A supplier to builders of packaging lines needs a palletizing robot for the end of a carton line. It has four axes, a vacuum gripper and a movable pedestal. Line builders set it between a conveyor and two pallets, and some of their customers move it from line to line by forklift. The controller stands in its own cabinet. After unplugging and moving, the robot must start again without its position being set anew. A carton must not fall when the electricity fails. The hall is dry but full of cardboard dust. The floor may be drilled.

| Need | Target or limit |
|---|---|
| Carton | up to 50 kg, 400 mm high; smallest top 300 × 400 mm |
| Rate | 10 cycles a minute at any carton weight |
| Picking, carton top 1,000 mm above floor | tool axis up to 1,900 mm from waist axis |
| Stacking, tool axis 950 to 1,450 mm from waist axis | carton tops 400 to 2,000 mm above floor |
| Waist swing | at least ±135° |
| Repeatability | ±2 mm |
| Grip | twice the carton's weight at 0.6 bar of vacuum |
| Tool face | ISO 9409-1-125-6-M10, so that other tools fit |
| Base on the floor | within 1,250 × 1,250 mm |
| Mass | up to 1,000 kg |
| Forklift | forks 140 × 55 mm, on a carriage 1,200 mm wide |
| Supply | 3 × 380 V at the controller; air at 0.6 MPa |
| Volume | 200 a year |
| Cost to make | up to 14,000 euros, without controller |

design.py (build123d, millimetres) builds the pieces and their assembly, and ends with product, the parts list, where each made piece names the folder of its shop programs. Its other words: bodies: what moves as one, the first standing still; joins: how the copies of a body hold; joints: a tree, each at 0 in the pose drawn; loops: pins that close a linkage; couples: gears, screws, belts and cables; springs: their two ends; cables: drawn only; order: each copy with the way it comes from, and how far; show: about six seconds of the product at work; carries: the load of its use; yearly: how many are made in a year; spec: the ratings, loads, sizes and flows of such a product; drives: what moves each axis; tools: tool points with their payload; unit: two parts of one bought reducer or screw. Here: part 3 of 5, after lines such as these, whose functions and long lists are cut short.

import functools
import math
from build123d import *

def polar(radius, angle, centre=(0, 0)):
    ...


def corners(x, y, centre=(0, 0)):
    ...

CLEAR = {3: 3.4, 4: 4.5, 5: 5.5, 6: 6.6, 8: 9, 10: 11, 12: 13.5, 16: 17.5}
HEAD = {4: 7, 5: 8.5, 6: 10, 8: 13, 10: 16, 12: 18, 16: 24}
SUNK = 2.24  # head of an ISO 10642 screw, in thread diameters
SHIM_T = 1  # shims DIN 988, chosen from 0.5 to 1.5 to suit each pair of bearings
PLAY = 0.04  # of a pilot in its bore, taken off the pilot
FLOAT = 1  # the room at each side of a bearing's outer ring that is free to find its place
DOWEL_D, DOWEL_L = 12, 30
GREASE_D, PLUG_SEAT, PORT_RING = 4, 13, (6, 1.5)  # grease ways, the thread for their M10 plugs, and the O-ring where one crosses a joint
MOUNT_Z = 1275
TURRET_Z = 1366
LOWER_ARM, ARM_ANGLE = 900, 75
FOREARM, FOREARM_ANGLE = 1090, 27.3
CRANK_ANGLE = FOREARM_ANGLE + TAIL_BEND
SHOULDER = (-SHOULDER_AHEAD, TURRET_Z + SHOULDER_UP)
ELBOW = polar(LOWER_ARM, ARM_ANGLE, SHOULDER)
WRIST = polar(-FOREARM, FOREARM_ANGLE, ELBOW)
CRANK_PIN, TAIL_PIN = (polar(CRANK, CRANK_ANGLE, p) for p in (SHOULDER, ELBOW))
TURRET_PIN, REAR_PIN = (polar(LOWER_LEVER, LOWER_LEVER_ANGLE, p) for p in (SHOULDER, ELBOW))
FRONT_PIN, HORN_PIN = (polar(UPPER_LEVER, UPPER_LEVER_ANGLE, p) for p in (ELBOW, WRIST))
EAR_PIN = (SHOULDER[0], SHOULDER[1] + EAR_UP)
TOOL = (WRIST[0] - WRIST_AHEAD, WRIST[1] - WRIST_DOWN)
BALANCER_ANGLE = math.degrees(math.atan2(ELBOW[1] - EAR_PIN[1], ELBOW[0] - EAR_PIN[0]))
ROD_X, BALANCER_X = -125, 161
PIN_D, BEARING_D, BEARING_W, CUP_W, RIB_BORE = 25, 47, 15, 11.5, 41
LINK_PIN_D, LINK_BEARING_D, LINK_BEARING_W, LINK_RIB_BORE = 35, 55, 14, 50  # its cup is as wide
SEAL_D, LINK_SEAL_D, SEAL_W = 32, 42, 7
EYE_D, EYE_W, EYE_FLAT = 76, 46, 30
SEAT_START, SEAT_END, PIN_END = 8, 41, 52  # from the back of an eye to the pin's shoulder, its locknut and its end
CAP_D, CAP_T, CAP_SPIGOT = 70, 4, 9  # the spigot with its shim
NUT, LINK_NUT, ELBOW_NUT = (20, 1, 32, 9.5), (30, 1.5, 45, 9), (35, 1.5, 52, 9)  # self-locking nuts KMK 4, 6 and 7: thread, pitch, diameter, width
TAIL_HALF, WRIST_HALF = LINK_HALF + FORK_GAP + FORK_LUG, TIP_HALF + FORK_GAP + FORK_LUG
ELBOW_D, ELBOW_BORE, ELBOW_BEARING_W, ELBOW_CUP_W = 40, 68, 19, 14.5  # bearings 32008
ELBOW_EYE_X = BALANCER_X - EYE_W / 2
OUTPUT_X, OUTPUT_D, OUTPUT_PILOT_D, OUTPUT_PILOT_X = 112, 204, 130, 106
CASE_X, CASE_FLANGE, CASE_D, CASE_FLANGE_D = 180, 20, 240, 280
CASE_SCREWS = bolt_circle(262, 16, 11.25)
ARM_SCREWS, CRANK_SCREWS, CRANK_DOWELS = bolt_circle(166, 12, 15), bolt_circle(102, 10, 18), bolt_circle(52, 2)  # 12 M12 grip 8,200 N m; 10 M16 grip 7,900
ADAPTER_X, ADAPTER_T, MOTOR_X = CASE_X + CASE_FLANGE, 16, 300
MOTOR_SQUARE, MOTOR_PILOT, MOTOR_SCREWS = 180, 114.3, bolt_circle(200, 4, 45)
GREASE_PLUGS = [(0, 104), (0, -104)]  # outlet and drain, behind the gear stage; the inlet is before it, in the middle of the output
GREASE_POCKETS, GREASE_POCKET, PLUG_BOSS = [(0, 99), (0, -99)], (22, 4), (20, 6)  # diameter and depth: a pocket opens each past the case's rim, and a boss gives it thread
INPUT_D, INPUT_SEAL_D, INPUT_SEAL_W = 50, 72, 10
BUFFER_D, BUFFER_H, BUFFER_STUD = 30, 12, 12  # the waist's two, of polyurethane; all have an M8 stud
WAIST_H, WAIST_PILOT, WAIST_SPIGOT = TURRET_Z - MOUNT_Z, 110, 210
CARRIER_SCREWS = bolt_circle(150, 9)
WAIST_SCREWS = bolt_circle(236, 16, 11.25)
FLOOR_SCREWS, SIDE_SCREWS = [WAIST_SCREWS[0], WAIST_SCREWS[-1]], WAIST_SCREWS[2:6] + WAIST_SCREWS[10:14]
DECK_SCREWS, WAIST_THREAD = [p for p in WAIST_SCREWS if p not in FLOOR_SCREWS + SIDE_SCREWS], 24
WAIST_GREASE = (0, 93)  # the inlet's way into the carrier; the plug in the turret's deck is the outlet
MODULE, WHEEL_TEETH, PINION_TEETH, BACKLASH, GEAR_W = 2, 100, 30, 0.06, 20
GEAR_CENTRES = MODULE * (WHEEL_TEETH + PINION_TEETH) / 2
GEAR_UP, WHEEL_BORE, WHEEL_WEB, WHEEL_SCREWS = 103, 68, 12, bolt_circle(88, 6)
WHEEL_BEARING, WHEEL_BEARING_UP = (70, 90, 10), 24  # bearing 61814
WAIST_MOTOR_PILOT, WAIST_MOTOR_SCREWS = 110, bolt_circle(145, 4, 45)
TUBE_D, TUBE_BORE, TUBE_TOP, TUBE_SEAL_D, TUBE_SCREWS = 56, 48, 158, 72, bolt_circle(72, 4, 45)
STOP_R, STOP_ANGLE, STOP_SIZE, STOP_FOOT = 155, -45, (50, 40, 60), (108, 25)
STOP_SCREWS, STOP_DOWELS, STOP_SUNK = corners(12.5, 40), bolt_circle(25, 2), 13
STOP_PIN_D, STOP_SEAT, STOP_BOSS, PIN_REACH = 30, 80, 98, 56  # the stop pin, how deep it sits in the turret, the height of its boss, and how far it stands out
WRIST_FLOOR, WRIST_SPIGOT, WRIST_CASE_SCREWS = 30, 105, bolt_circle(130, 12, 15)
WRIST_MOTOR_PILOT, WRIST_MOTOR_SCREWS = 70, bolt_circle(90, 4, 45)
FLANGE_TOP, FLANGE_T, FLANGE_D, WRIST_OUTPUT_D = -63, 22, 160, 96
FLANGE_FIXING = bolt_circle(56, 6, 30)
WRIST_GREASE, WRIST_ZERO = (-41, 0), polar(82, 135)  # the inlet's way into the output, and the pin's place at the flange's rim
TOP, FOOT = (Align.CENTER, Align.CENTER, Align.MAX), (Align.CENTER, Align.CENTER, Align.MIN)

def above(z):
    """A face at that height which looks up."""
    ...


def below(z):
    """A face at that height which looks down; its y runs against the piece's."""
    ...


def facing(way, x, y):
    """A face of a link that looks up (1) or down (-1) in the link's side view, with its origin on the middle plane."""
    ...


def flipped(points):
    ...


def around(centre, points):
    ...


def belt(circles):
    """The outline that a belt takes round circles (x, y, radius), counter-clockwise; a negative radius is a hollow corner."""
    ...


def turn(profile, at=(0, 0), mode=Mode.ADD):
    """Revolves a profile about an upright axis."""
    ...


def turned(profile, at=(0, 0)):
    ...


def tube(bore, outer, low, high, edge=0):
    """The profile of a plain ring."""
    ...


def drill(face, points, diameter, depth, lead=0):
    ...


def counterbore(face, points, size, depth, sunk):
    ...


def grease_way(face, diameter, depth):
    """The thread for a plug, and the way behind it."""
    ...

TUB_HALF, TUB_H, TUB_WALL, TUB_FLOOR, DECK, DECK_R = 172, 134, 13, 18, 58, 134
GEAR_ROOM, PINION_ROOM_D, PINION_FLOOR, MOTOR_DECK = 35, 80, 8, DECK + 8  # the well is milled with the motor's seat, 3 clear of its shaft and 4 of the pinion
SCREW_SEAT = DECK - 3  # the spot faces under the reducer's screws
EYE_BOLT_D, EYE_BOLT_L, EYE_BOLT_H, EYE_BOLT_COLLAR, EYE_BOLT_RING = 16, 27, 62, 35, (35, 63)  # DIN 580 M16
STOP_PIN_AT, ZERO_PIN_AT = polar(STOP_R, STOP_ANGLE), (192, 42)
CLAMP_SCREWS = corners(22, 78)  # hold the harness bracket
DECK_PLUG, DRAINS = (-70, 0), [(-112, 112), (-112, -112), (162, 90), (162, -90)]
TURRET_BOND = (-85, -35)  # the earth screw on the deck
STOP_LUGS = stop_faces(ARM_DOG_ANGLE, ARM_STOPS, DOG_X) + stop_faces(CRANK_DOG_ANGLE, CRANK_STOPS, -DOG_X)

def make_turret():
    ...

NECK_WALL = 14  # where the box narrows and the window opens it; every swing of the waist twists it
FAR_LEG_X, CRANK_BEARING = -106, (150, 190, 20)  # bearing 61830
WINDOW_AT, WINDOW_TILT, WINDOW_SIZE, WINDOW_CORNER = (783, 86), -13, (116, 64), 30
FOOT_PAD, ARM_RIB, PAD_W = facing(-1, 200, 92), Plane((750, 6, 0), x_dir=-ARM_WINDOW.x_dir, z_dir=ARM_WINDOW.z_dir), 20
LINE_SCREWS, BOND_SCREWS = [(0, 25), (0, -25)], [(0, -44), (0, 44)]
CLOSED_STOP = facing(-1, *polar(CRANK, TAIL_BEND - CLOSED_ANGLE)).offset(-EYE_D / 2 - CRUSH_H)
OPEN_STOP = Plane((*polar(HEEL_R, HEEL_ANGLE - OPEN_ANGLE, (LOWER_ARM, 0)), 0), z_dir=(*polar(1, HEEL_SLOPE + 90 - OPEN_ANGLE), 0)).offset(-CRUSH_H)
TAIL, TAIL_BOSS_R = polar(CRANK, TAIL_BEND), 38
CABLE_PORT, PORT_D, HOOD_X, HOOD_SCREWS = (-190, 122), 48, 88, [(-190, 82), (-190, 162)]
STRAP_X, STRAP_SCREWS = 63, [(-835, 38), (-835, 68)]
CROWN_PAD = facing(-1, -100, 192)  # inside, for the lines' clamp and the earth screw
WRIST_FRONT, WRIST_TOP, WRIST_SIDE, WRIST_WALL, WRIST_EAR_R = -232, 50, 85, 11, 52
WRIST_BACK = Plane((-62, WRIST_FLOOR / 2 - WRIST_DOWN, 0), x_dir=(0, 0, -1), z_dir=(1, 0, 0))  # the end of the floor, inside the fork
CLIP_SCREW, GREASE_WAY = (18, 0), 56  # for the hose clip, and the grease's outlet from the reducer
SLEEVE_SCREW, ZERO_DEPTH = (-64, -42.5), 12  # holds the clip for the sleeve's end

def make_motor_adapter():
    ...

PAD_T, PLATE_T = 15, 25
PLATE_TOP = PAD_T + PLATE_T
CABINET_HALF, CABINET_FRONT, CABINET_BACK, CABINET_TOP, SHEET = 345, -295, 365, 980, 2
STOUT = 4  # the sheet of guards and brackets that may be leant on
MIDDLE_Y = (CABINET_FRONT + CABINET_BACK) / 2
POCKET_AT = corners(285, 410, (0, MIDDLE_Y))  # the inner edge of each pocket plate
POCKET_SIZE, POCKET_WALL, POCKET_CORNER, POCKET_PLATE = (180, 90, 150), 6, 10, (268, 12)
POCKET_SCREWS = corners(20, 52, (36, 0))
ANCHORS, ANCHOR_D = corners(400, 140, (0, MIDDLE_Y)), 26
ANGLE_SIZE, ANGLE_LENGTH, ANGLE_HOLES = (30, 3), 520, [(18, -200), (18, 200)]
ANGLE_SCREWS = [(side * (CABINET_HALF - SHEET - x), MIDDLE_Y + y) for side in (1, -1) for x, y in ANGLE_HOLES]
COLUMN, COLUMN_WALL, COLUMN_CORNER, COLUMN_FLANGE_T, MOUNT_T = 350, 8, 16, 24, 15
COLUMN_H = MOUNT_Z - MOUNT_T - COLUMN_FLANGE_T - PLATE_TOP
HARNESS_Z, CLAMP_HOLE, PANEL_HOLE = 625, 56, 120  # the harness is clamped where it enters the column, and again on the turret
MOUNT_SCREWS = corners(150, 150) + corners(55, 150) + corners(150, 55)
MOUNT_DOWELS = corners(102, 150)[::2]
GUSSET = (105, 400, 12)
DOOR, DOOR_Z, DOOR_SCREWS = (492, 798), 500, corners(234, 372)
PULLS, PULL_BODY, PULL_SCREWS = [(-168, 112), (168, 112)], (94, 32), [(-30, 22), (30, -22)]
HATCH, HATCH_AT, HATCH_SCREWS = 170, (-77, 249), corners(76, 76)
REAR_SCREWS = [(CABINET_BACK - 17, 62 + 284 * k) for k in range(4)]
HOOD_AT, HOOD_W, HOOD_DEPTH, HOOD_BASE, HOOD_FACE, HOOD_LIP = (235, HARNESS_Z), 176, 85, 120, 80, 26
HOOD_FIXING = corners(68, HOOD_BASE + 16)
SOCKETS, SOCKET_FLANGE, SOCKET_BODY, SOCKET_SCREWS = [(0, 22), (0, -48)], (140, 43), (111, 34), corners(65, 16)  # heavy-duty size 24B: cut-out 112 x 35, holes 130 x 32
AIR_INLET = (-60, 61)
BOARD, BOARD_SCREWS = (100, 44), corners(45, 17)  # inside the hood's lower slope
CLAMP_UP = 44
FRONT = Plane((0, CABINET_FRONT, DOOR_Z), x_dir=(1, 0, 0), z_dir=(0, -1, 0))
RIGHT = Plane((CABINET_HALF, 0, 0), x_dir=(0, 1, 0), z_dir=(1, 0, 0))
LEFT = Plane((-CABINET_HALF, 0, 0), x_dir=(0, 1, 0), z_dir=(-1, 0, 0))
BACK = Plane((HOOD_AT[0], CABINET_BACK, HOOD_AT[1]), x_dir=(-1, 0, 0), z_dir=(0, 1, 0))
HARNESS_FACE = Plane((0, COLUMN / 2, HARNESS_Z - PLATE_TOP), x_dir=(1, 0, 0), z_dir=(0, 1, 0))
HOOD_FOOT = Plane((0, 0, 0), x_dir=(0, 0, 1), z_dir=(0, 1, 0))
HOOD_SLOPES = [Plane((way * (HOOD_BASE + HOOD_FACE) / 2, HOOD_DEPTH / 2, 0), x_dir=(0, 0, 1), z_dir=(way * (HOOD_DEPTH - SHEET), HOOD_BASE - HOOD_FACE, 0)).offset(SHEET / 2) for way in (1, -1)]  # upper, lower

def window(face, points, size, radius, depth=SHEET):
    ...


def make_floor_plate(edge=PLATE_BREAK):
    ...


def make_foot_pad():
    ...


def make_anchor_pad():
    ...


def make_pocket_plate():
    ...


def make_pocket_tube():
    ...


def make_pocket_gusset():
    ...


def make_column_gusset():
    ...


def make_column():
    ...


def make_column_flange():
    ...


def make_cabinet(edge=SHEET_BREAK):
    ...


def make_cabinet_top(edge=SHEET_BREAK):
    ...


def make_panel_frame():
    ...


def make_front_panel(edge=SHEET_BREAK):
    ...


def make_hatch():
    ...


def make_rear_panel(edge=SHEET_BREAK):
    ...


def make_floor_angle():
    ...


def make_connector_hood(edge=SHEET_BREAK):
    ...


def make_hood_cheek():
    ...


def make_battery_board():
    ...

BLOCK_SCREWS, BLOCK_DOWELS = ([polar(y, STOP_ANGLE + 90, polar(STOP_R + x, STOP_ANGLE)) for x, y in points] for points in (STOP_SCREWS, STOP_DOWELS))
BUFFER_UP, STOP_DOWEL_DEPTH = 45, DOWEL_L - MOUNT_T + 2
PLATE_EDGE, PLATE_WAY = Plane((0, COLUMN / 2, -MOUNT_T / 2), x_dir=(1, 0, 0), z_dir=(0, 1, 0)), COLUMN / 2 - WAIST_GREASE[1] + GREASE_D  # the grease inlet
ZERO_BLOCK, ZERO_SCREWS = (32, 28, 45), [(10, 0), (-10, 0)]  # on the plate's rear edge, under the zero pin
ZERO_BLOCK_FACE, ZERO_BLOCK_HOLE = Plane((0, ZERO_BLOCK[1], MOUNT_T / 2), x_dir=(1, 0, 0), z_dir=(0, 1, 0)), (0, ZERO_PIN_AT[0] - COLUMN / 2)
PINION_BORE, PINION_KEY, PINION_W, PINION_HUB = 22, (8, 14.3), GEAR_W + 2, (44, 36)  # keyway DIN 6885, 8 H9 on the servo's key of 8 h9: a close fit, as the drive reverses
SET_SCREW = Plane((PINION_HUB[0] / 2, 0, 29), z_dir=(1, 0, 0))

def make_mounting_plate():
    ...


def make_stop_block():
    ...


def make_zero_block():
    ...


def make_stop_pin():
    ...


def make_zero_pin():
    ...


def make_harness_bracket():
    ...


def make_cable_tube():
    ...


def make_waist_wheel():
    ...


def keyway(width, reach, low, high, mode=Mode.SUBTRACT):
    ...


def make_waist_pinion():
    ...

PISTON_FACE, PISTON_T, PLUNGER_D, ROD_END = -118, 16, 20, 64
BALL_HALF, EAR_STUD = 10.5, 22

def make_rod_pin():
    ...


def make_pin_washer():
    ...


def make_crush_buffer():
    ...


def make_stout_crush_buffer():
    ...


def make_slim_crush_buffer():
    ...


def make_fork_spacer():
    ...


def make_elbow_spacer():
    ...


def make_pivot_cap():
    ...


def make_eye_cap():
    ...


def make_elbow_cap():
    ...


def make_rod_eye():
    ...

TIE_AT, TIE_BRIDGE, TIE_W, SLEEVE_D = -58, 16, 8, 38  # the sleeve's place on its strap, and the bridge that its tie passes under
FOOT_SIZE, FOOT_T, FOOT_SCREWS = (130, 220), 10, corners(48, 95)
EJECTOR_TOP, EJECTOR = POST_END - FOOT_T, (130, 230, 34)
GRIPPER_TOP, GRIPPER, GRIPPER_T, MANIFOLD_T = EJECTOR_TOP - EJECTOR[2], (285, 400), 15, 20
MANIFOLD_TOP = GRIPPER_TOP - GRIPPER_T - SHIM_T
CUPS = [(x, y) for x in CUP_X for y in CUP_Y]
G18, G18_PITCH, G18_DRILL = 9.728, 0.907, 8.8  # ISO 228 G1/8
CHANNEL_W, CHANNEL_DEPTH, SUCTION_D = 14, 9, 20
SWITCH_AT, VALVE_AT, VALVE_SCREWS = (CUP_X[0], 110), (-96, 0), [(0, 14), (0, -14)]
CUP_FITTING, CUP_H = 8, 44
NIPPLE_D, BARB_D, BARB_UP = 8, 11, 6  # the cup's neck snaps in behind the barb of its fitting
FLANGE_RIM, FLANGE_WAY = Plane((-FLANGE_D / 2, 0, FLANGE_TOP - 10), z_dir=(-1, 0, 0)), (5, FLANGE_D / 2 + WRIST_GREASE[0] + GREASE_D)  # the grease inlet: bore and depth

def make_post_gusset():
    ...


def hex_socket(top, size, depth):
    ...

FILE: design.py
@functools.cache
def cap_screw(d, length):
    with BuildPart() as screw:
        turn([(0, -length), (d / 2, -length, 0.5), (d / 2, 0), (HEAD[d] / 2, 0), (HEAD[d] / 2, d, d / 10), (0, d)])
        hex_socket(d, round(0.8 * d), 0.55 * d)
    return screw.part


@functools.cache
def sunk_screw(d, length):
    with BuildPart() as screw:
        turn([(0, -length), (d / 2, -length, 0.4), (d / 2, (1 - SUNK) * d / 2), (SUNK * d / 2, 0), (0, 0)])
        hex_socket(0, 0.62 * d, 0.42 * d)
    return screw.part


@functools.cache
def button_screw(d, length):
    head = {3: 5.7, 4: 7.6, 5: 9.5, 6: 10.5}[d]
    with BuildPart() as screw:
        turn([(0, -length), (d / 2, -length, 0.4), (d / 2, 0), (head / 2, 0), (head / 2, 0.08 * d), (0.4 * head, 0.33 * d), (0.22 * head, 0.55 * d), (0, 0.55 * d)])
        hex_socket(0.55 * d, 0.62 * d, 0.35 * d)
    return screw.part


@functools.cache
def set_screw(d, length):
    with BuildPart() as screw:
        turn([(0, -length), (d / 2, -length, 0.6), (d / 2, 0), (0, 0)])
        hex_socket(0, d / 2, 0.45 * d)
    return screw.part


def hexagon(across, low, high):
    with BuildSketch(above(low)) as outline:
        RegularPolygon(across / 2, 6, major_radius=False)
    extrude(outline.sketch, high - low)


def nut(d, across, height):
    with BuildPart() as piece:
        hexagon(across, 0, height)
        drill(above(height), [(0, 0)], d, height)
    return piece.part


def nylon_nut():
    with BuildPart() as piece:
        hexagon(24, 0, 14.8)
        turn([(0, 14.8), (11.3, 14.8), (11.3, 19.6, 1.7), (0, 19.6)])
        drill(below(0), [(0, 0)], 16, 19.6)
    return piece.part


def locknut(d, pitch, outer, width):
    with BuildPart() as piece:
        turn(tube(d, outer, 0, width, 0.5))
        with PolarLocations(outer / 2, 4):
            Box(4, 4, 3 * width, mode=Mode.SUBTRACT)
    return piece.part


def buffer():
    return turned([(0, -BUFFER_STUD), (4, -BUFFER_STUD, 0.5), (4, 0), (BUFFER_D / 2, 0), (BUFFER_D / 2 - 1, BUFFER_H, 1), (0, BUFFER_H)])


def o_ring(bore, cord):
    with BuildPart() as ring:
        Torus((bore + cord) / 2, cord / 2)
    return ring.part


def ring_groove(z, way, bore, cord, at=(0, 0)):
    """The groove of an O-ring in a face that looks up (1) or down (-1); the ring is squeezed by a fifth."""
    turn(tube(bore - 0.4 * cord, bore + 2.4 * cord, *sorted((z, z - way * 0.8 * cord))), at, Mode.SUBTRACT)


def taper_bearing(bore, outer, width, cup):
    """Cone and cup; the cone's thick end is on z = 0, and the narrower cup's is on top."""
    wide, narrow = bore / 2 + 0.36 * (outer - bore), bore / 2 + 0.26 * (outer - bore)
    return (turned([(bore / 2, 0, 0.6), (wide - 2, 0), (wide, width - cup), (narrow, width - 0.5), (bore / 2 + 3, width - 0.5), (bore / 2 + 3, width), (bore / 2, width, 0.6)]),
            turned([(wide + 0.1, width - cup), (outer / 2, width - cup, 0.6), (outer / 2, width, 0.6), (narrow + 0.1, width), (narrow + 0.1, width - 0.5)]))


def ball_bearing(bore, outer, width):
    """Inner ring with the row of balls, and outer ring, on z = 0. The balls hold an outer ring that floats in its seat."""
    pitch, ball, edge = (bore + outer) / 2, (outer - bore) / 8, width / 20
    with BuildPart() as inner_ring:
        turn(tube(bore, pitch - 0.2, 0, width, edge))
        with Locations((0, 0, width / 2)):
            Torus(pitch / 2, ball)
    with BuildPart() as outer_ring:
        turn(tube(pitch, outer, 0, width, edge))
        with Locations((0, 0, width / 2)):
            Torus(pitch / 2, ball + 0.1, mode=Mode.SUBTRACT)
    return inner_ring.part, outer_ring.part


def lip_seal(shaft, bore, width):
    """Its closed back lies on z = 0; its open side, above, faces the grease."""
    return turned([(shaft / 2, 0), (bore / 2, 0, 0.5), (bore / 2, width, 0.5), (bore / 2 - 1.5, width), (bore / 2 - 1.5, 2), (shaft / 2 + 1.5, 2), (shaft / 2 + 1.5, width - 1), (shaft / 2, width - 1)])


# Servos: flange, pilot, screws and their size, flange thickness, square body, whole length, shaft, its length, key
SHOULDER_SERVO = (MOTOR_SQUARE, MOTOR_PILOT, MOTOR_SCREWS, 12, 18, 130, 198, 35, 79, (10, 20.5))
WAIST_SERVO = (130, WAIST_MOTOR_PILOT, WAIST_MOTOR_SCREWS, 8, 14, 125, 190, PINION_BORE, 55, (PINION_KEY[0], 14))
WRIST_SERVO = (80, WRIST_MOTOR_PILOT, WRIST_MOTOR_SCREWS, 6, 8, 95, 135, 19, 35, (6, 12))
SHAFT_TAP = {35: (12, 28), 22: (8, 19), 19: (6, 16)}  # thread and depth of a shaft's centre hole, DIN 332 DR
# Input gears, measured from their servo's flange: hub, its top and bottom, pinion, its foot, seat of the draw screw
SHOULDER_GEAR, WRIST_GEAR = (INPUT_D, -15, -95, 30, -158, -145), (32, -6, -48, 16, -70, -63)
WRIST_SOCKETS = Plane((18, -46, WRIST_SERVO[5] + 8), x_dir=(0, 0, 1), z_dir=(1, 0, 0)), [(6, 0), (-6, 0)]  # power with brake, and encoder
POWER_SOCKET, ENCODER_SOCKET = 24, 20  # how far each lies before the end of the body and of the cap


def servo(square, pilot, screws, size, flange, body, length, shaft, reach, key):
    """Stator, rotor, brake and encoder, with the flange on z = 0, the shaft below it and the sockets toward -y."""
    bore, end, cap = 0.28 * square, body + 20, 0.24 * square + 4
    with BuildPart() as stator:
        with BuildSketch():
            Rectangle(square, square)
            chamfer(vertices(), 0.07 * square)
        extrude(amount=flange)
        with BuildSketch(above(flange)):
            Rectangle(square - 4, square - 4)
            with Locations(*corners(square / 2, square / 2)):
                RectangleRounded(0.44 * square, 0.44 * square, 0.1 * square, mode=Mode.SUBTRACT)
            with PolarLocations(square / 2, 4), Locations((0, 0.19 * square), (0, -0.19 * square)):
                Rectangle(8, 0.03 * square, mode=Mode.SUBTRACT)
        extrude(amount=body - flange)
        turn([(0, -3), ((pilot - PLAY) / 2, -3, 0.5), ((pilot - PLAY) / 2, 0), (square / 2 - 4, 0), (square / 2 - 4, end, 4), (cap, end), (cap - 2, length, 3), (0, length)])
        drill(above(flange), screws, CLEAR[size], flange + 3)
        turn([(0, -3), (shaft / 2 + 0.1, -3), (shaft / 2 + 0.1, flange), (bore, flange), (bore, end - 4), (cap - 6, end - 4), (cap - 6, length - 4), (0, length - 4)], mode=Mode.SUBTRACT)
        if square > 100:
            with Locations(above(end)), PolarLocations(square / 2 - 18, 4, 45):  # the screws of the end shield
                Cylinder(5, 3, align=FOOT)
            with Locations(above(length)), PolarLocations(cap - 11, 4, 45):  # and those of the encoder's cap
                Cylinder(3, 1.5, align=TOP, mode=Mode.SUBTRACT)
            for way in (1, -1):  # the holes for a lifting eye
                drill(Plane((way * (square / 2 - 2), 0, flange + 14), z_dir=(way, 0, 0)), [(0, 0)], 8, 12, lead=2)
            with Locations(Plane.XZ.offset(square / 2 - 8)), Locations((0, body - POWER_SOCKET)):
                Box(50, 46, 18, align=FOOT)
                Cylinder(14, 30, align=FOOT)
            with Locations(Plane.XZ.offset(cap - 4)), Locations((0, length - ENCODER_SOCKET)):
                Cylinder(9, 20, align=FOOT)
        else:
            with Locations((0, 4 - square / 2, body + 8)):
                Box(36, 20, 24, align=(Align.CENTER, Align.MAX, Align.CENTER))
            drill(*WRIST_SOCKETS, 8, 6)
    with BuildPart() as rotor:
        turn([(0, -reach), ((shaft - PLAY) / 2, -reach, 1), ((shaft - PLAY) / 2, flange + 1), (bore - 1, flange + 1), (bore - 1, body - 14), (6, body - 14), (6, length - 10), (0, length - 10)])
        keyway(key[0] - PLAY, key[1], 3 - reach, -0.25 * reach, Mode.ADD)
        drill(below(-reach), [(0, 0)], *SHAFT_TAP[shaft])
    return stator.part, rotor.part, turned(tube(13, 2 * bore, body - 12, end - 4)), turned(tube(12.2, 2 * cap - 12, end + 2, length - 8))


def grommet(hole, length):
    """Lines a hole that the harness passes; its collar lies on z = 0."""
    inside, sleeve = hole / 2 - 1.5, hole / 2 + 0.2
    return turned([(inside, -length), (sleeve, -length, 0.8), (sleeve, 0), (hole / 2 + 5, 0), (hole / 2 + 5, 4, 1), (inside, 4, 2)])


def window_grommet():
    """Lines the lower arm's window; its collar lies on z = 0."""
    with BuildPart() as lining:
        for more, low, high in ((0.2, -NECK_WALL - 2, 0), (4, 0, 2)):
            with BuildSketch(above(low)):
                RectangleRounded(WINDOW_SIZE[0] + 2 * more, WINDOW_SIZE[1] + 2 * more, WINDOW_CORNER + more)
            extrude(amount=high - low)
        window(above(2), [(0, 0)], (WINDOW_SIZE[0] - 6, WINDOW_SIZE[1] - 6), WINDOW_CORNER - 3, NECK_WALL + 4)
    return lining.part


# The ten lines of the harness, each with its place and diameter: they rise side by side round the waist axis, 2 apart and 3 clear of the grommet
WAYS = [((-13.5, 2), 11), ((-10, 12.5), 6.5), ((0.5, 8), 11), ((2, -15.5), 6.5), ((11, 11.5), 6.5), ((13.5, 0.5), 11), ((10.5, -11), 8), ((-1.5, -5.5), 10), ((-6.5, -14.5), 6), ((-13, -9), 6.5)]


def harness_clamp(hand=1):
    """A slit rubber plug that grips each line; its collar lies on z = 0. The one that faces the sockets has its ways the other way round (-1)."""
    with BuildPart() as plug:
        turn([(0, -14), (CLAMP_HOLE / 2 + 0.3, -14, 1), (CLAMP_HOLE / 2 + 0.3, 0), (CLAMP_HOLE / 2 + 5, 0), (CLAMP_HOLE / 2 + 5, 4, 1), (0, 4)])
        for (x, y), diameter in WAYS:
            drill(above(4), [(hand * x, y)], diameter, 18)
    return plug.part


LINE_WAYS, LINE_CLAMP = [(-11, 8), (-0.5, 10), (9, 6), (17, 6.5), (-18.5, 4)], (16, 60, 16)  # the arm's four lines and its earth wire: place and diameter


def line_clamp():
    with BuildPart() as clamp:
        Box(*LINE_CLAMP, align=FOOT)
        for place, diameter in LINE_WAYS:
            drill(Plane.YZ.offset(LINE_CLAMP[0] / 2), [(place, LINE_CLAMP[2] / 2)], diameter, LINE_CLAMP[0])
        drill(above(LINE_CLAMP[2]), LINE_SCREWS, CLEAR[5], LINE_CLAMP[2])
    return clamp.part


SLEEVE_RING = (30, 35)  # the middle of the clip at the sleeve's end, from its screw


def sleeve_clip():
    z = SLEEVE_RING[1]
    with BuildPart() as clip:
        with BuildSketch(Plane.XZ):
            Polygon((-7, 0), (11, 0), (11, z), (9.5, z), (9.5, 1.5), (-7, 1.5), align=None)
            with Locations(SLEEVE_RING):
                Circle(SLEEVE_D / 2 + 2)
                Circle(SLEEVE_D / 2, mode=Mode.SUBTRACT)
        extrude(amount=6, both=True)
        drill(above(1.5), [(0, 0)], CLEAR[5], 1.5)
    return clip.part


def sleeve_tie():
    """Round the sleeve, and under the strap's bridge, which lies on z = 0."""
    outer, inner = (belt([(-TIE_BRIDGE / 2, 0, t), (TIE_BRIDGE / 2, 0, t), (0, STOUT + SLEEVE_D / 2, SLEEVE_D / 2 + t)]) for t in (1.2, 0))
    with BuildPart() as tie:
        extrude(Plane.XZ * (outer - inner), TIE_W / 2, both=True)
    return tie.part


CLIP_WAYS = [(42, 10), (33.5, 6)]  # hose and lead in the clip at the wrist: place and diameter


def hose_clip():
    with BuildPart() as clip:
        with BuildSketch(Plane.XZ):
            with Locations((9.5, 0)):
                Rectangle(26, 1.5, align=(Align.MIN, Align.MIN))
            with Locations((38.75, 7)):
                RectangleRounded(21, 14, 4)
            for place, diameter in CLIP_WAYS:
                with Locations((place, 7)):
                    Circle(diameter / 2, mode=Mode.SUBTRACT)
        extrude(amount=6, both=True)
        drill(above(1.5), [CLIP_SCREW], CLEAR[5], 1.5)
    return clip.part


def ring_lug(size):
    """An earth wire's lug, 1 thick; its barrel points along -y."""
    with BuildPart() as lug:
        extrude(belt([(0, 0, size), (0, -20, 3)]), 1)
        with Locations((0, -18, 0)):
            Box(6, 10, 6, align=FOOT)
        drill(above(1), [(0, 0)], CLEAR[size], 1)
    return lug.part


def elbow_plug(socket, diameter, height):
    """An angled circular plug on a socket that ends at z = 0; its cable leaves toward -y."""
    with BuildPart() as plug:
        turn([(socket / 2, -10), (diameter / 2, -10, 1), (diameter / 2, 12, 1), (0.42 * diameter, 12), (0.42 * diameter, height + 0.4 * diameter, 0.2 * diameter), (0, height + 0.4 * diameter), (0, 0), (socket / 2, 0)])
        with Locations(Plane.XZ), Locations((0, height)):
            Cylinder(0.33 * diameter, 1.1 * diameter, align=FOOT)
    return plug.part


def input_gear(hub, top, bottom, pinion, foot, seat, motor):
    """The input gear of a cycloidal reducer: keyed on the servo's shaft, and drawn against its end by a screw."""
    shaft, reach, key = motor[-3:]
    with BuildPart() as gear:
        turn([(0, foot), (pinion / 2, foot, 1), (pinion / 2, bottom), (hub / 2, bottom, 1), (hub / 2, top, 1), (shaft / 2, top, 0.5), (shaft / 2, -reach), (0, -reach)])
        keyway(key[0], key[1] + 0.3, -reach, top)
        counterbore(below(foot), [(0, 0)], SHAFT_TAP[shaft][0], -reach - foot, seat - foot)
    return gear.part


REDUCER_BACK = ADAPTER_X + 8
OUTPUT_RINGS = (136, 188)  # O-rings on both sides of the arm's screws, whose holes hold grease
SHOULDER_GALLERY, WAIST_GALLERY, WRIST_GALLERY = 133, 25, -49  # where each reducer's inlet opens, along its axis


def gallery(radius, z):
    """The ring room just behind a reducer's output seal. New grease enters here, and drives the old through main bearings, discs and pins to the outlet on the motor's side."""
    turn(tube(2 * radius - 20, 2 * radius + 0.2, z - 3, z + 3), mode=Mode.SUBTRACT)


def shoulder_reducer():
    """Case and input gear of the 160E, and its two kinds of output: bolted through for the arm, and tapped and dowelled for the crank."""
    with BuildPart() as case:
        turn([(OUTPUT_D / 2 + 0.5, 126), ((CASE_D - PLAY) / 2, 126, 1), ((CASE_D - PLAY) / 2, CASE_X), (CASE_FLANGE_D / 2, CASE_X, 1), (CASE_FLANGE_D / 2, ADAPTER_X, 1), ((CASE_D - PLAY) / 2, ADAPTER_X), ((CASE_D - PLAY) / 2, REDUCER_BACK, 1), (OUTPUT_D / 2 + 0.5, REDUCER_BACK)])
        drill(above(ADAPTER_X), CASE_SCREWS, CLEAR[10], CASE_FLANGE)
        ring_groove(REDUCER_BACK, 1, 224, 3)
    with BuildPart() as output:
        turn([(0, OUTPUT_PILOT_X), ((OUTPUT_PILOT_D - PLAY) / 2, OUTPUT_PILOT_X, 1), ((OUTPUT_PILOT_D - PLAY) / 2, OUTPUT_X), (OUTPUT_D / 2, OUTPUT_X, 1), (OUTPUT_D / 2, ADAPTER_X + 2), (16, ADAPTER_X + 2), (16, 140), (0, 140)])
        grease_way(below(OUTPUT_PILOT_X), GREASE_D, SHOULDER_GALLERY - OUTPUT_PILOT_X + GREASE_D)
        drill(Plane.YZ.offset(OUTPUT_D / 2), [(0, SHOULDER_GALLERY)], GREASE_D + 1, OUTPUT_D)
        gallery(OUTPUT_D / 2, SHOULDER_GALLERY)
    with BuildPart() as arm_output:
        add(output.part)
        counterbore(above(ADAPTER_X + 2), ARM_SCREWS, 12, ADAPTER_X + 2 - OUTPUT_X, 14)
        for bore in OUTPUT_RINGS:
            ring_groove(OUTPUT_X, -1, bore, 2)
    with BuildPart() as crank_output:
        add(output.part)
        drill(below(OUTPUT_PILOT_X), CRANK_SCREWS, 16, 28)
        drill(below(OUTPUT_PILOT_X), CRANK_DOWELS, DOWEL_D, DOWEL_L / 2 + 2)
    return case.part, input_gear(*SHOULDER_GEAR, SHOULDER_SERVO), arm_output.part, crank_output.part


def waist_reducer():
    """Case, carrier and input sleeve of the 120C."""
    with BuildPart() as case:
        turn([(99.5, 18), (127, 18, 1), (127, 80), (135, 80, 1), (135, WAIST_H, 0.5), ((WAIST_SPIGOT - PLAY) / 2, WAIST_H), ((WAIST_SPIGOT - PLAY) / 2, WAIST_H + 6, 1), (99.5, WAIST_H + 6)])
        drill(above(WAIST_H), WAIST_SCREWS, 10, WAIST_THREAD)
        ring_groove(WAIST_H, 1, 215, 2.5)
    with BuildPart() as carrier:
        turn([(TUBE_D / 2 + 0.1, -6), ((WAIST_PILOT - PLAY) / 2, -6, 1), ((WAIST_PILOT - PLAY) / 2, 0), (116, 0, 1), (116, 16, 1), (99, 16), (99, 92), (50, 92), (50, 50), (TUBE_D / 2 + 0.1, 50)])
        drill(below(0), flipped(CARRIER_SCREWS), 12, 25)
        drill(below(-6), TUBE_SCREWS, 5, 14)
        ring_groove(-6, -1, 58, 2)
        drill(below(0), flipped([WAIST_GREASE]), GREASE_D, WAIST_GALLERY)
        gallery(99, WAIST_GALLERY)
        ring_groove(0, -1, *PORT_RING, WAIST_GREASE)
    with BuildPart() as sleeve:
        turn([(30, 50.5), (49.5, 50.5), (49.5, GEAR_UP), ((WHEEL_BORE - PLAY) / 2, GEAR_UP), ((WHEEL_BORE - PLAY) / 2, GEAR_UP + 6, 0.5), (30, GEAR_UP + 6)])
        drill(above(GEAR_UP), WHEEL_SCREWS, 6, 14)
    return case.part, carrier.part, sleeve.part


def wrist_reducer():
    """Case, output and input gear of the 20E."""
    with BuildPart() as case:
        turn([(WRIST_OUTPUT_D / 2 + 0.2, -56), (56, -56, 1), (56, -15), (72.5, -15, 0.5), (72.5, 0, 0.5), ((WRIST_SPIGOT - PLAY) / 2, 0), ((WRIST_SPIGOT - PLAY) / 2, 6, 0.5), (WRIST_OUTPUT_D / 2 + 0.2, 6)])
        drill(above(0), WRIST_CASE_SCREWS, CLEAR[6], 15)
        ring_groove(0, 1, 112, 2)
    with BuildPart() as output:
        turn([(0, FLANGE_TOP - 2), ((WRIST_OUTPUT_D - PLAY) / 2, FLANGE_TOP - 2, 0.5), ((WRIST_OUTPUT_D - PLAY) / 2, 2), (17, 2), (17, -20), (9, -20), (9, -42), (0, -42)])
        drill(below(FLANGE_TOP - 2), FLANGE_FIXING, 8, 18)
        drill(below(FLANGE_TOP - 2), [WRIST_GREASE], GREASE_D, WRIST_GALLERY - FLANGE_TOP + 2)
        gallery(WRIST_OUTPUT_D / 2, WRIST_GALLERY)
        ring_groove(FLANGE_TOP - 2, -1, *PORT_RING, WRIST_GREASE)
    return case.part, output.part, input_gear(*WRIST_GEAR, WRIST_SERVO)


def rod_end():
    """Housing and ball of a female rod end SI16; the shank points along x."""
    with BuildPart() as housing:
        Cylinder(21, 15)
        with Locations(Plane.YZ.offset(17)):
            Cylinder(11, ROD_END - 17, align=FOOT)
        drill(Plane.YZ.offset(ROD_END), [(0, 0)], 16, 28)
        Sphere(14.3, mode=Mode.SUBTRACT)
    with BuildPart() as ball:
        Sphere(14.25)
        Cylinder(20, 2 * BALL_HALF, mode=Mode.INTERSECT)
        Cylinder(8, 40, mode=Mode.SUBTRACT)
    return housing.part, ball.part


def eye_bolt():
    inner, outer = EYE_BOLT_RING
    with BuildPart() as bolt:
        turn([(0, -EYE_BOLT_L), (EYE_BOLT_D / 2, -EYE_BOLT_L, 1), (EYE_BOLT_D / 2, 0), (EYE_BOLT_COLLAR / 2, 0), (EYE_BOLT_COLLAR / 2, 6), (11, 12), (0, 12)])
        with BuildPart():
            with Locations(Plane.XZ), Locations((0, EYE_BOLT_H - outer / 2)):
                Torus((outer + inner) / 4, (outer - inner) / 4)
            split(bisect_by=above(3))
    return bolt.part


def panel_part(flange, body, screws, height, depth, hollow):
    """A pull or socket that lies on a panel at z = 0 with its body through it, held by screws from behind."""
    with BuildPart() as part:
        with BuildSketch():
            RectangleRounded(*flange, 6)
        extrude(amount=5)
        chamfer(part.faces().sort_by(Axis.Z)[-1].edges(), 1)
        with BuildSketch(above(-depth)):
            RectangleRounded(*body, 5)
        extrude(amount=depth + height)
        window(above(height), [(0, 0)], (body[0] - 6, body[1] - 6), 3, hollow)
        drill(below(0), flipped(screws), 4, 4.6)
    return part.part


def fitting(thread, length, across, height, nose, reach, bore):
    """A threaded air fitting: its hexagon bears on z = 0."""
    with BuildPart() as part:
        hexagon(across, 0, height)
        turn(tube(bore, thread, -length, 0, 0.4))
        turn(tube(bore, nose, height, height + reach, 0.4))
        Cylinder(bore / 2, 3 * height, mode=Mode.SUBTRACT)
    return part.part


def barbed_fitting():
    with BuildPart() as part:
        add(fitting(G18, 7, 14, CUP_FITTING, NIPPLE_D, BARB_UP + 1, 4))
        turn([(r, CUP_FITTING + BARB_UP + z) for r, z in ((2, 0), (BARB_D / 2, 0), (BARB_D / 2, 1), (NIPPLE_D / 2 - 0.5, 4), (2, 4))])
    return part.part


def suction_cup():
    """A bellows cup of 40 with two and a half folds; its neck is at z = 0 and its lip above."""
    outside = [(9, 0), (9, 11), (18, 16), (11, 22), (19.5, 28), (11.5, 34), (20, CUP_H)]
    neck = NIPPLE_D - 0.3  # stretched over the nipple
    return turned([(neck / 2, 0), *outside, *[(r - 2.5, z) for r, z in outside[:1:-1]], (BARB_D / 2, 11), (BARB_D / 2, BARB_UP), (neck / 2, BARB_UP)])


def ejector():
    """Body, front cap and rear cap of the multistage ejector, with the body's top at z = 0."""
    width, length, height = EJECTOR
    with BuildPart() as body:
        Box(*EJECTOR, align=TOP)
        drill(above(0), FOOT_SCREWS, CLEAR[8], height)
        drill(below(-height), [(0, 0)], SUCTION_D, 22)
        drill(Plane.XZ.offset(length / 2), [(0, -height / 2)], 18, length)
        ring_groove(-height, -1, 28, 2)
    caps = []
    for way in (-1, 1):
        with BuildPart() as cap:
            with BuildSketch(Plane.XZ.offset(-way * length / 2)):
                with Locations((0, -height / 2)):
                    RectangleRounded(width, height - 1, 3)
            extrude(amount=-way * 10)
            outside = Plane((0, way * (length / 2 + 10), -height / 2), x_dir=(1, 0, 0), z_dir=(0, way, 0))
            drill(outside, [(0, 0)], G18 if way < 0 else 18, 10)
            drill(outside, corners(52, 8), 7, 3)
        caps.append(cap.part)
    return body.part, *caps


def valve():
    with BuildPart() as part:
        Box(22, 64, 28, align=FOOT)
        with Locations((0, 32, 2)):
            Box(22, 36, 30, align=(Align.CENTER, Align.MIN, Align.MIN))
        drill(above(28), VALVE_SCREWS, CLEAR[4], 28)
        for port, hose in ((above(28), 10), (Plane((0, -32, 16), z_dir=(0, -1, 0)), 8)):
            with Locations(port):
                Cylinder(hose / 2 + 3, 14, align=FOOT)
            drill(port.offset(14), [(0, 0)], hose, 12)
    return part.part


def vacuum_switch():
    return turned([(0, -8), (G18 / 2, -8, 0.5), (G18 / 2, 0), (10, 0), (10, 30, 2), (0, 30)])


# ======== Where everything stands ========


def side(point, angle, x=0):
    """The frame of a link: X along it, Z toward the near side."""
    return Location(Plane((x, *point), x_dir=(0, *polar(1, angle)), z_dir=(1, 0, 0)))


def spots(frame, face, points):
    return [frame * face.location * Pos(p) for p in points]


HERE, OVER, ALONG = Location(), Rot(180, 0, 0), Rot(0, 90, 0)
WAIST_AT = Pos(0, 0, MOUNT_Z) * Rot(0, 0, 90)
TURRET_AT, ARM_AT, CRANK_AT = side((0, TURRET_Z), 0), side(SHOULDER, ARM_ANGLE), side(SHOULDER, CRANK_ANGLE)
FOREARM_AT, LINK_AT, BRACKET_AT, WRIST_AT = side(ELBOW, FOREARM_ANGLE), side(CRANK_PIN, ARM_ANGLE), side(ELBOW, 0), side(WRIST, 0)
TOOL_AT = Pos(0, *TOOL)
WRIST_DRIVE_AT = TOOL_AT * Rot(0, 0, 90)
CHEEKS = [side(SHOULDER, 0), side(SHOULDER, 0) * Rot(0, 180, 0)]  # near: J2, far: J3
SERVOS = [cheek * Pos(0, 0, MOTOR_X) for cheek in CHEEKS]
WAIST_SERVO_AT = WAIST_AT * Pos(GEAR_CENTRES, 0, WAIST_H + MOTOR_DECK) * Rot(0, 0, 90)
WHEEL_BEARING_AT, CRANK_BEARING_AT = WAIST_AT * Pos(0, 0, GEAR_UP + WHEEL_BEARING_UP), ARM_AT * Pos(0, 0, FAR_LEG_X + FLOAT)
WRIST_SERVO_AT = WRIST_DRIVE_AT * Pos(0, 0, WRIST_FLOOR)
WAIST_ROTOR_AT = WAIST_SERVO_AT * Rot(0, 0, 90 + 180 / PINION_TEETH)
PINION_AT = WAIST_ROTOR_AT * Pos(0, 0, GEAR_UP - WAIST_H - MOTOR_DECK)
BALANCER_AT = side(ELBOW, BALANCER_ANGLE, BALANCER_X) * ALONG
ROD_END_AT = side(EAR_PIN, BALANCER_ANGLE, BALANCER_X)
BLOCK_AT = Pos(*polar(STOP_R, STOP_ANGLE), MOUNT_Z) * Rot(0, 0, STOP_ANGLE)
ZERO_BLOCK_AT = Pos(ZERO_PIN_AT[1], COLUMN / 2, MOUNT_Z - MOUNT_T)
STOP_PIN_PLACE = spots(TURRET_AT, facing(-1, 0, 0), [STOP_PIN_AT])[0] * OVER
BUFFERS = [BLOCK_AT * Pos(0, 0, BUFFER_UP) * Rot(a, 0, 0) * Pos(0, 0, STOP_SIZE[1] / 2) for a in (90, -90)]
CRUSH_BUFFERS = [TURRET_AT * STOP_LUGS[k].location for k in (0, 1, 3)] + [ARM_AT * OPEN_STOP.location]
STOUT_BUFFER_AT, SLIM_BUFFER_AT = TURRET_AT * STOP_LUGS[2].location, ARM_AT * CLOSED_STOP.location
# Two dowels each: the mounting plate on the column, the stop block on that plate, and the crank on its reducer
DOWELS = spots(HERE, below(MOUNT_Z), flipped(MOUNT_DOWELS)) + spots(HERE, above(MOUNT_Z - MOUNT_T), BLOCK_DOWELS) + spots(CRANK_AT, above(-OUTPUT_PILOT_X - DOWEL_L / 2), CRANK_DOWELS)

POCKETS = [Pos(x, y, PLATE_TOP) * Rot(0, 0, 0 if x > 0 else 180) for x, y in POCKET_AT]
HOOD_PLACE = BACK.location * HOOD_FOOT.location.inverse()
HOOD_OUT, HOOD_IN = BACK.offset(HOOD_DEPTH), BACK.offset(HOOD_DEPTH - SHEET)
BOARD_PLACE = HOOD_PLACE * HOOD_SLOPES[1].offset(-SHEET - 6).location * OVER
CABLE_HOOD_AT = FOREARM_AT * Plane((*CABLE_PORT, HOOD_X), x_dir=(0, 1, 0), z_dir=(1, 0, 0)).location
STRAP_AT = FOREARM_AT * Plane((*STRAP_SCREWS[0], STRAP_X), x_dir=(0, 1, 0), z_dir=(1, 0, 0)).location
GRIPPER_AT, EJECTOR_AT = TOOL_AT * Pos(0, 0, GRIPPER_TOP), TOOL_AT * Pos(0, 0, EJECTOR_TOP)
CUP_SEATS = spots(TOOL_AT, below(MANIFOLD_TOP - MANIFOLD_T), CUPS)
POWER_PLUGS = [at * Pos(0, -s[0] / 2 - 22, s[5] - POWER_SOCKET) * Rot(90, 0, 0) * Rot(0, 0, way) for at, s, way in ((WAIST_SERVO_AT, WAIST_SERVO, 90), (SERVOS[0], SHOULDER_SERVO, 0), (SERVOS[1], SHOULDER_SERVO, 0))]
ENCODER_PLUGS = [at * Pos(0, -0.24 * s[0] - 20, s[6] - ENCODER_SOCKET) * Rot(90, 0, 0) * Rot(0, 0, way) for at, s, way in ((WAIST_SERVO_AT, WAIST_SERVO, 90), (SERVOS[0], SHOULDER_SERVO, 0), (SERVOS[1], SHOULDER_SERVO, 0))]
POWER_PLUG, ENCODER_PLUG = (28, 38, 52), (18, 26, 48)
WRIST_PLUGS = spots(WRIST_SERVO_AT, *WRIST_SOCKETS)
COLUMN_AT, CLAMP_AT, HOSE_CLIP_AT = Pos(0, 0, PLATE_TOP), Pos(0, 0, TURRET_Z + DECK), WRIST_AT * WRIST_BACK.location
LINE_CLAMPS = [ARM_AT * FOOT_PAD.location, ARM_AT * ARM_RIB.location, FOREARM_AT * CROWN_PAD.location]
SLEEVE_BAND = ((-743, -7, 96), (-1, -0.18, 0.02))  # place and heading, on the forearm
SLEEVE_BAND_AT = FOREARM_AT * Plane(SLEEVE_BAND[0], z_dir=SLEEVE_BAND[1]).location
SLEEVE_CLIP_AT = WRIST_AT * Pos(*SLEEVE_SCREW, WRIST_SIDE) * Rot(0, 0, 53)
# Grease goes in at one plug and out at another: J1's outlet, outlet and drain of J2 and of J3, J4's outlet, and the inlets of J1, J4, J2 and J3
GREASE_PORTS = spots(WAIST_AT, above(WAIST_H + DECK), [DECK_PLUG]) + [p for cheek in CHEEKS for p in spots(cheek, above(ADAPTER_X + ADAPTER_T + PLUG_BOSS[1]), GREASE_PLUGS)] + [HOSE_CLIP_AT, Pos(0, 0, MOUNT_Z) * PLATE_EDGE.location, TOOL_AT * FLANGE_RIM.offset(-0.5).location]
GREASE_PORTS += [at * below(OUTPUT_PILOT_X).location for at in (ARM_AT, CRANK_AT * OVER)]  # both are reached through the lower arm's open foot
# The earth studs: three on the column, for the supply, the cabinet and the rear panel, and one inside each of cabinet, rear panel and hood
EARTH_STUDS = [*[COLUMN_AT * HARNESS_FACE.location * Pos(x, down) * Rot(0, 0, angle) for x, down, angle in ((125, 70, 0), (125, 120, 90), (80, 120, 180))],
               Plane((CABINET_HALF - SHEET, 280, HARNESS_Z - 120), x_dir=(0, 0, 1), z_dir=(-1, 0, 0)).location, Plane((80, CABINET_BACK - SHEET, HARNESS_Z - 120), x_dir=(1, 0, 0), z_dir=(0, -1, 0)).location,
               HOOD_PLACE * HOOD_SLOPES[0].offset(-SHEET).location * OVER * Rot(0, 0, 90)]
# The earth screws, on bare spots: turret, lower arm twice, forearm
BONDS = [spots(TURRET_AT, facing(1, 0, DECK), [TURRET_BOND])[0] * Rot(0, 0, 90), *[LINE_CLAMPS[0] * Pos(p) * Rot(0, 0, 90) for p in BOND_SCREWS], LINE_CLAMPS[2] * Pos(BOND_SCREWS[0]) * Rot(0, 0, -90)]
EARTH_LUGS = [at * Pos(0, 0, 2) for at in EARTH_STUDS] + BONDS

# The six light eyes: the frame at the back of each, the body that it belongs to, and the body of its pin
ROD_BACK = ROD_X - EYE_W / 2
EYES = [
    (side(TURRET_PIN, ARM_ANGLE + 180, ROD_BACK), "lower rod", "turret"),
    (side(REAR_PIN, ARM_ANGLE, ROD_BACK), "lower rod", "elbow bracket"),
    (side(FRONT_PIN, FOREARM_ANGLE, ROD_BACK), "upper rod", "elbow bracket"),
    (side(HORN_PIN, FOREARM_ANGLE + 180, ROD_BACK + EYE_W) * OVER, "upper rod", "wrist"),
    (side(ELBOW, BALANCER_ANGLE, ELBOW_EYE_X), "balancer", "lower arm"),
    (BRACKET_AT * Pos(0, 0, -ELBOW_EYE_X) * OVER, "elbow bracket", "lower arm"),
]
PINS = [side(p, 0, ROD_BACK) for p in (TURRET_PIN, REAR_PIN, FRONT_PIN)] + [side(HORN_PIN, 0, ROD_BACK + EYE_W) * OVER]
LINK_EYE, CRANK_PIN_AT = LINK_AT * Pos(0, 0, -EYE_W / 2), side(CRANK_PIN, CRANK_ANGLE, -EYE_W / 2)
# The four fork lugs, at their outer faces: tail near and far, wrist near and far
LUGS = [at * way * Pos(0, 0, half) for at, half in ((FOREARM_AT * Pos(TAIL), TAIL_HALF), (WRIST_AT, WRIST_HALF)) for way in (HERE, OVER)]
ELBOW_SIDES = [FOREARM_AT, FOREARM_AT * OVER]
# In an eye the two bearings stand back to back, their cups against its rib, and the locknut sets them; in a fork they stand face to face, set by a shim under each cap
IN_EYE = [Pos(0, 0, SEAT_START), Pos(0, 0, SEAT_END) * OVER]
BEARINGS = [eye * at for eye, *_ in EYES for at in IN_EYE] + [lug * Pos(0, 0, -CAP_SPIGOT - BEARING_W) for lug in LUGS]
CAPS, LINK_CAP_AT = [eye * Pos(0, 0, EYE_W) for eye, *_ in EYES] + LUGS, LINK_EYE * Pos(0, 0, EYE_W)
PIN_WASHERS = [lug * Pos(0, 0, -CAP_SPIGOT) for lug in LUGS[1::2]]
PANEL_SCREWS = spots(HERE, FRONT, DOOR_SCREWS) + spots(HERE, RIGHT.offset(SHEET), around(HATCH_AT, HATCH_SCREWS)) + spots(HERE, RIGHT, REAR_SCREWS) + spots(HERE, LEFT, flipped(REAR_SCREWS)) + spots(HERE, BACK.offset(SHEET), HOOD_FIXING)

if __name__ == "__main__":
    rod_eye, rod_pin, pivot_cap, elbow_cap, adapter = make_rod_eye(), make_rod_pin(), make_pivot_cap(), make_elbow_cap(), make_motor_adapter()
    foot_pad, pocket_plate, pocket_tube, pocket_gusset, column_gusset = make_foot_pad(), make_pocket_plate(), make_pocket_tube(), make_pocket_gusset(), make_column_gusset()
    floor_angle, hood_cheek, anchor_pad, post_gusset, fork_spacer, elbow_spacer = make_floor_angle(), make_hood_cheek(), make_anchor_pad(), make_post_gusset(), make_fork_spacer(), make_elbow_spacer()
    waist_case, waist_carrier, waist_sleeve = waist_reducer()
    shoulder_case, shoulder_input, arm_output, crank_output = shoulder_reducer()
    wrist_case, wrist_output, wrist_input = wrist_reducer()
    waist_servo, shoulder_servo, wrist_servo = servo(*WAIST_SERVO), servo(*SHOULDER_SERVO), servo(*WRIST_SERVO)
    power_plug, encoder_plug = elbow_plug(*POWER_PLUG), elbow_plug(*ENCODER_PLUG)
    cone, cup = taper_bearing(PIN_D, BEARING_D, BEARING_W, CUP_W)
    link_cone, link_cup = taper_bearing(LINK_PIN_D, LINK_BEARING_D, LINK_BEARING_W, CUP_W)
    elbow_cone, elbow_cup = taper_bearing(ELBOW_D, ELBOW_BORE, ELBOW_BEARING_W, ELBOW_CUP_W)
    wheel_bearing, crank_bearing = ball_bearing(*WHEEL_BEARING), ball_bearing(*CRANK_BEARING)
    pin_seal, elbow_seal, input_seal = lip_seal(SEAL_D, BEARING_D, SEAL_W), lip_seal(50, ELBOW_BORE, 8), lip_seal(INPUT_D, INPUT_SEAL_D, INPUT_SEAL_W)
    rod_end_housing, rod_end_ball = rod_end()
    ejector_body, ejector_front, ejector_rear = ejector()
    pull, socket = panel_part((112, 56), PULL_BODY, PULL_SCREWS, 5, 18, 20), panel_part(SOCKET_FLANGE, SOCKET_BODY, SOCKET_SCREWS, 27, 22, 14)
    clinch_nut, standoff = turned([(2.5, -0.9), (3.2, -0.9), (3.2, 0), (4.35, 0), (4.35, 2), (2.5, 2)]), turned(tube(3, 4.2, 0, 8))
    waist_buffer, eye_nut, reducer_ring, port_ring, clamp = buffer(), locknut(*NUT), o_ring(224, 3), o_ring(*PORT_RING), line_clamp()
    crush_buffer, light_cap, pin_washer, lifting_eye = make_crush_buffer(), make_eye_cap(), make_pin_washer(), eye_bolt()
    dowel = turned([(0, 0), (DOWEL_D / 2, 0, 1.2), (DOWEL_D / 2, DOWEL_L, 1.2), (0, DOWEL_L)])
    shim, elbow_shim, gasket_spacer = (turned(tube(bore, outer - 0.1, 0, SHIM_T)) for bore, outer in ((37, BEARING_D), (55, ELBOW_BORE), (6.1, 12)))
    earth_stud, earth_lug, earth_washer, earth_nut = turned([(0, 0), (9, 0), (9, 2), (3, 2), (3, 12, 0.5), (0, 12)]), ring_lug(6), turned(tube(6.4, 11, 0, 0.7)), nut(6, 10, 5.2)
    wrist_plug = turned([(0, -6), (4, -6, 0.5), (4, 0), (5.5, 0), (5.5, 14, 1), (0, 14)])
    cup_fitting, suction = barbed_fitting(), suction_cup()

    assembly = Compound(children=[
        # Pedestal
        Pos(0, 0, PAD_T) * make_floor_plate(),  # Floor plate-1
        *[at * Pos(0, 0, -PLATE_TOP) * foot_pad for at in POCKETS],  # Foot pad
        *[Pos(p) * anchor_pad for p in ANCHORS],  # Anchor pad
        COLUMN_AT * make_column(),  # Column-1
        COLUMN_AT * HARNESS_FACE.location * Rot(0, 0, 180) * harness_clamp(-1),  # Column clamp-1
        Pos(0, 0, PLATE_TOP + COLUMN_H) * make_column_flange(),  # Column flange-1
        *[Rot(0, 0, 90 * k) * Pos(COLUMN / 2, GUSSET[2] / 2, PLATE_TOP) * Rot(90, 0, 0) * column_gusset for k in range(4)],  # Column gusset
        *[at * pocket_plate for at in POCKETS],  # Pocket plate
        *[at * Pos(POCKET_PLATE[0] - POCKET_SIZE[0] / 2, POCKET_SIZE[2] / 2, POCKET_PLATE[1] + POCKET_SIZE[1] / 2) * Rot(90, 0, 0) * pocket_tube for at in POCKETS],  # Pocket tube
        *[at * Pos(POCKET_PLATE[0] - POCKET_SIZE[0], -5, POCKET_PLATE[1]) * Rot(90, 180, 0) * pocket_gusset for at in POCKETS],  # Pocket gusset
        *[p * cap_screw(12, 50) for at in POCKETS for p in spots(at, above(POCKET_PLATE[1]), POCKET_SCREWS)],  # Pocket screw
        HERE * make_cabinet(),  # Cabinet-1
        Pos(0, 0, CABINET_TOP - SHEET) * make_cabinet_top(),  # Cabinet top-1
        FRONT.offset(-2 * SHEET).location * make_panel_frame(),  # Panel frame-1
        *[Pos(0, MIDDLE_Y, PLATE_TOP) * Rot(0, 0, a) * Pos(SHEET - CABINET_HALF, 0, 0) * floor_angle for a in (0, 180)],  # Floor angle
        *[p * cap_screw(8, 20) for p in spots(HERE, above(PLATE_TOP + ANGLE_SIZE[1]), ANGLE_SCREWS)],  # Angle screw
        *[at * earth_stud for at in EARTH_STUDS],  # Earth stud
        *[at * earth_lug for at in EARTH_LUGS],  # Earth lug
        *[at * Pos(0, 0, 1) * earth_washer for at in EARTH_LUGS],  # Earth washer
        *[at * Pos(0, 0, 3.7) * earth_nut for at in EARTH_STUDS],  # Earth nut
        *[at * Pos(0, 0, 1.7) * cap_screw(6, 12) for at in BONDS],  # Earth screw
        FRONT.offset(-SHEET).location * make_front_panel(),  # Front panel-1
        *[p * pull for p in spots(HERE, FRONT, PULLS)],  # Pull
        *[p * OVER * button_screw(4, 6) for at in PULLS for p in spots(HERE, FRONT.offset(-SHEET), around(at, PULL_SCREWS))],  # Pull screw
        RIGHT.location * Pos(HATCH_AT) * make_hatch(),  # Hatch-1
        HERE * make_rear_panel(),  # Rear panel-1
        BACK.location * grommet(PANEL_HOLE, 5),  # Panel grommet-1
        *[p * button_screw(5, 10) for p in PANEL_SCREWS],  # Panel screw
        *[p * Pos(0, 0, -2 * SHEET - 0.2 * (8 <= k < 16)) * OVER * clinch_nut for k, p in enumerate(PANEL_SCREWS)],  # Clinch nut
        HOOD_PLACE * make_connector_hood(),  # Connector hood-1
        *[HOOD_PLACE * Pos(0, 0, z) * hood_cheek for z in (HOOD_W / 2, -HOOD_W / 2 - SHEET)],  # Hood cheek
        HOOD_OUT.location * Pos(SOCKETS[0]) * socket,  # Power socket-1
        HOOD_OUT.location * Pos(SOCKETS[1]) * socket,  # Signal socket-1
        *[p * OVER * button_screw(4, 6) for at in SOCKETS for p in spots(HERE, HOOD_IN, around(at, SOCKET_SCREWS))],  # Socket screw
        HOOD_OUT.location * Pos(AIR_INLET) * fitting(16, 18, 22, 6, 14, 16, 8),  # Air inlet-1
        HOOD_IN.location * Pos(AIR_INLET) * OVER * nut(16, 24, 8),  # Air inlet nut-1
        *[p * OVER * standoff for p in spots(HOOD_PLACE, HOOD_SLOPES[1], BOARD_SCREWS)],  # Standoff
        BOARD_PLACE * make_battery_board(),  # Battery board-1
        *[p * button_screw(3, 6) for p in spots(BOARD_PLACE, above(1.6), BOARD_SCREWS)],  # Board screw
        # Waist
        Pos(0, 0, MOUNT_Z) * make_mounting_plate(),  # Mounting plate-1
        *[p * cap_screw(12, 35) for p in spots(HERE, above(MOUNT_Z), MOUNT_SCREWS)],  # Mounting screw
        *[at * dowel for at in DOWELS],  # Dowel
        ZERO_BLOCK_AT * make_zero_block(),  # Zero block-1
        *[p * cap_screw(5, 40) for p in spots(ZERO_BLOCK_AT, ZERO_BLOCK_FACE, ZERO_SCREWS)],  # Zero block screw
        BLOCK_AT * make_stop_block(),  # Stop block-1
        *[p * cap_screw(12, 50) for p in spots(BLOCK_AT, above(STOP_FOOT[1] - STOP_SUNK), STOP_SCREWS)],  # Block screw
        *[at * waist_buffer for at in BUFFERS],  # Buffer
        *[at * crush_buffer for at in CRUSH_BUFFERS],  # Crush buffer
        STOUT_BUFFER_AT * make_stout_crush_buffer(),  # Stout crush buffer-1
        SLIM_BUFFER_AT * make_slim_crush_buffer(),  # Slim crush buffer-1
        Pos(0, 0, MOUNT_Z) * waist_carrier,  # Waist carrier-1
        WAIST_AT * waist_case,  # Waist case-1
        WAIST_AT * waist_sleeve,  # Waist input-1
        WAIST_AT * Pos(0, 0, WAIST_H - 0.75) * o_ring(215, 2.5),  # Waist O-ring-1
        *[at * Pos(0, 0, 0.3 * PORT_RING[1]) * port_ring for at in (Pos(*WAIST_GREASE, MOUNT_Z), TOOL_AT * Pos(*WRIST_GREASE, FLANGE_TOP - 2))],  # Port O-ring
        *[p * cap_screw(12, 35) for p in spots(HERE, below(MOUNT_Z - MOUNT_T), CARRIER_SCREWS)],  # Carrier screw
        WAIST_AT * make_cable_tube(),  # Cable tube-1
        WAIST_AT * Pos(0, 0, -5.4) * o_ring(58, 2),  # Tube O-ring-1
        WAIST_AT * Pos(0, 0, TUBE_TOP) * grommet(TUBE_BORE, 10),  # Grommet-1
        *[p * cap_screw(5, 16) for p in spots(WAIST_AT, below(-12), TUBE_SCREWS)],  # Tube screw
        WAIST_AT * Pos(0, 0, GEAR_UP) * make_waist_wheel(),  # Waist wheel-1
        *[p * cap_screw(6, 20) for p in spots(WAIST_AT, above(GEAR_UP + WHEEL_WEB), WHEEL_SCREWS)],  # Wheel screw
        WHEEL_BEARING_AT * wheel_bearing[0],  # Wheel bearing inner-1
        WHEEL_BEARING_AT * wheel_bearing[1],  # Wheel bearing outer-1
        TURRET_AT * make_turret(),  # Turret-1
        *[p * cap_screw(10, 75) for p in spots(WAIST_AT, above(WAIST_H + SCREW_SEAT), DECK_SCREWS)],  # Turret screw
        *[p * sunk_screw(10, 30) for p in spots(WAIST_AT, above(WAIST_H + PINION_FLOOR), FLOOR_SCREWS)],  # Turret floor screw
        *[p * sunk_screw(10, 80) for p in spots(WAIST_AT, above(WAIST_H + DECK), SIDE_SCREWS)],  # Turret side screw
        STOP_PIN_PLACE * make_stop_pin(),  # Stop pin-1
        STOP_PIN_PLACE * Pos(0, 0, STOP_BOSS) * cap_screw(10, 35),  # Stop screw-1
        spots(TURRET_AT, facing(-1, 0, 0), [ZERO_PIN_AT])[0] * OVER * make_zero_pin(),  # Zero pin-1
        CLAMP_AT * Rot(90, 0, 0) * make_harness_bracket(),  # Harness bracket-1
        *[p * button_screw(6, 12) for p in spots(TURRET_AT, facing(1, 0, DECK + STOUT), CLAMP_SCREWS)],  # Harness screw
        CLAMP_AT * Pos(0, 0, CLAMP_UP) * harness_clamp(),  # Harness clamp-1
        WAIST_AT * Pos(0, 0, WAIST_H + DECK) * OVER * lip_seal(TUBE_D, TUBE_SEAL_D, 8),  # Tube seal-1
        *[at * set_screw(10, 10) for at in GREASE_PORTS],  # Grease plug
        WAIST_SERVO_AT * waist_servo[0],  # Waist stator-1
        WAIST_ROTOR_AT * waist_servo[1],  # Waist rotor-1
        WAIST_SERVO_AT * waist_servo[2],  # Waist brake-1
        WAIST_SERVO_AT * waist_servo[3],  # Waist encoder-1
        PINION_AT * make_waist_pinion(),  # Waist pinion-1
        PINION_AT * SET_SCREW.location * set_screw(6, 8),  # Pinion screw-1
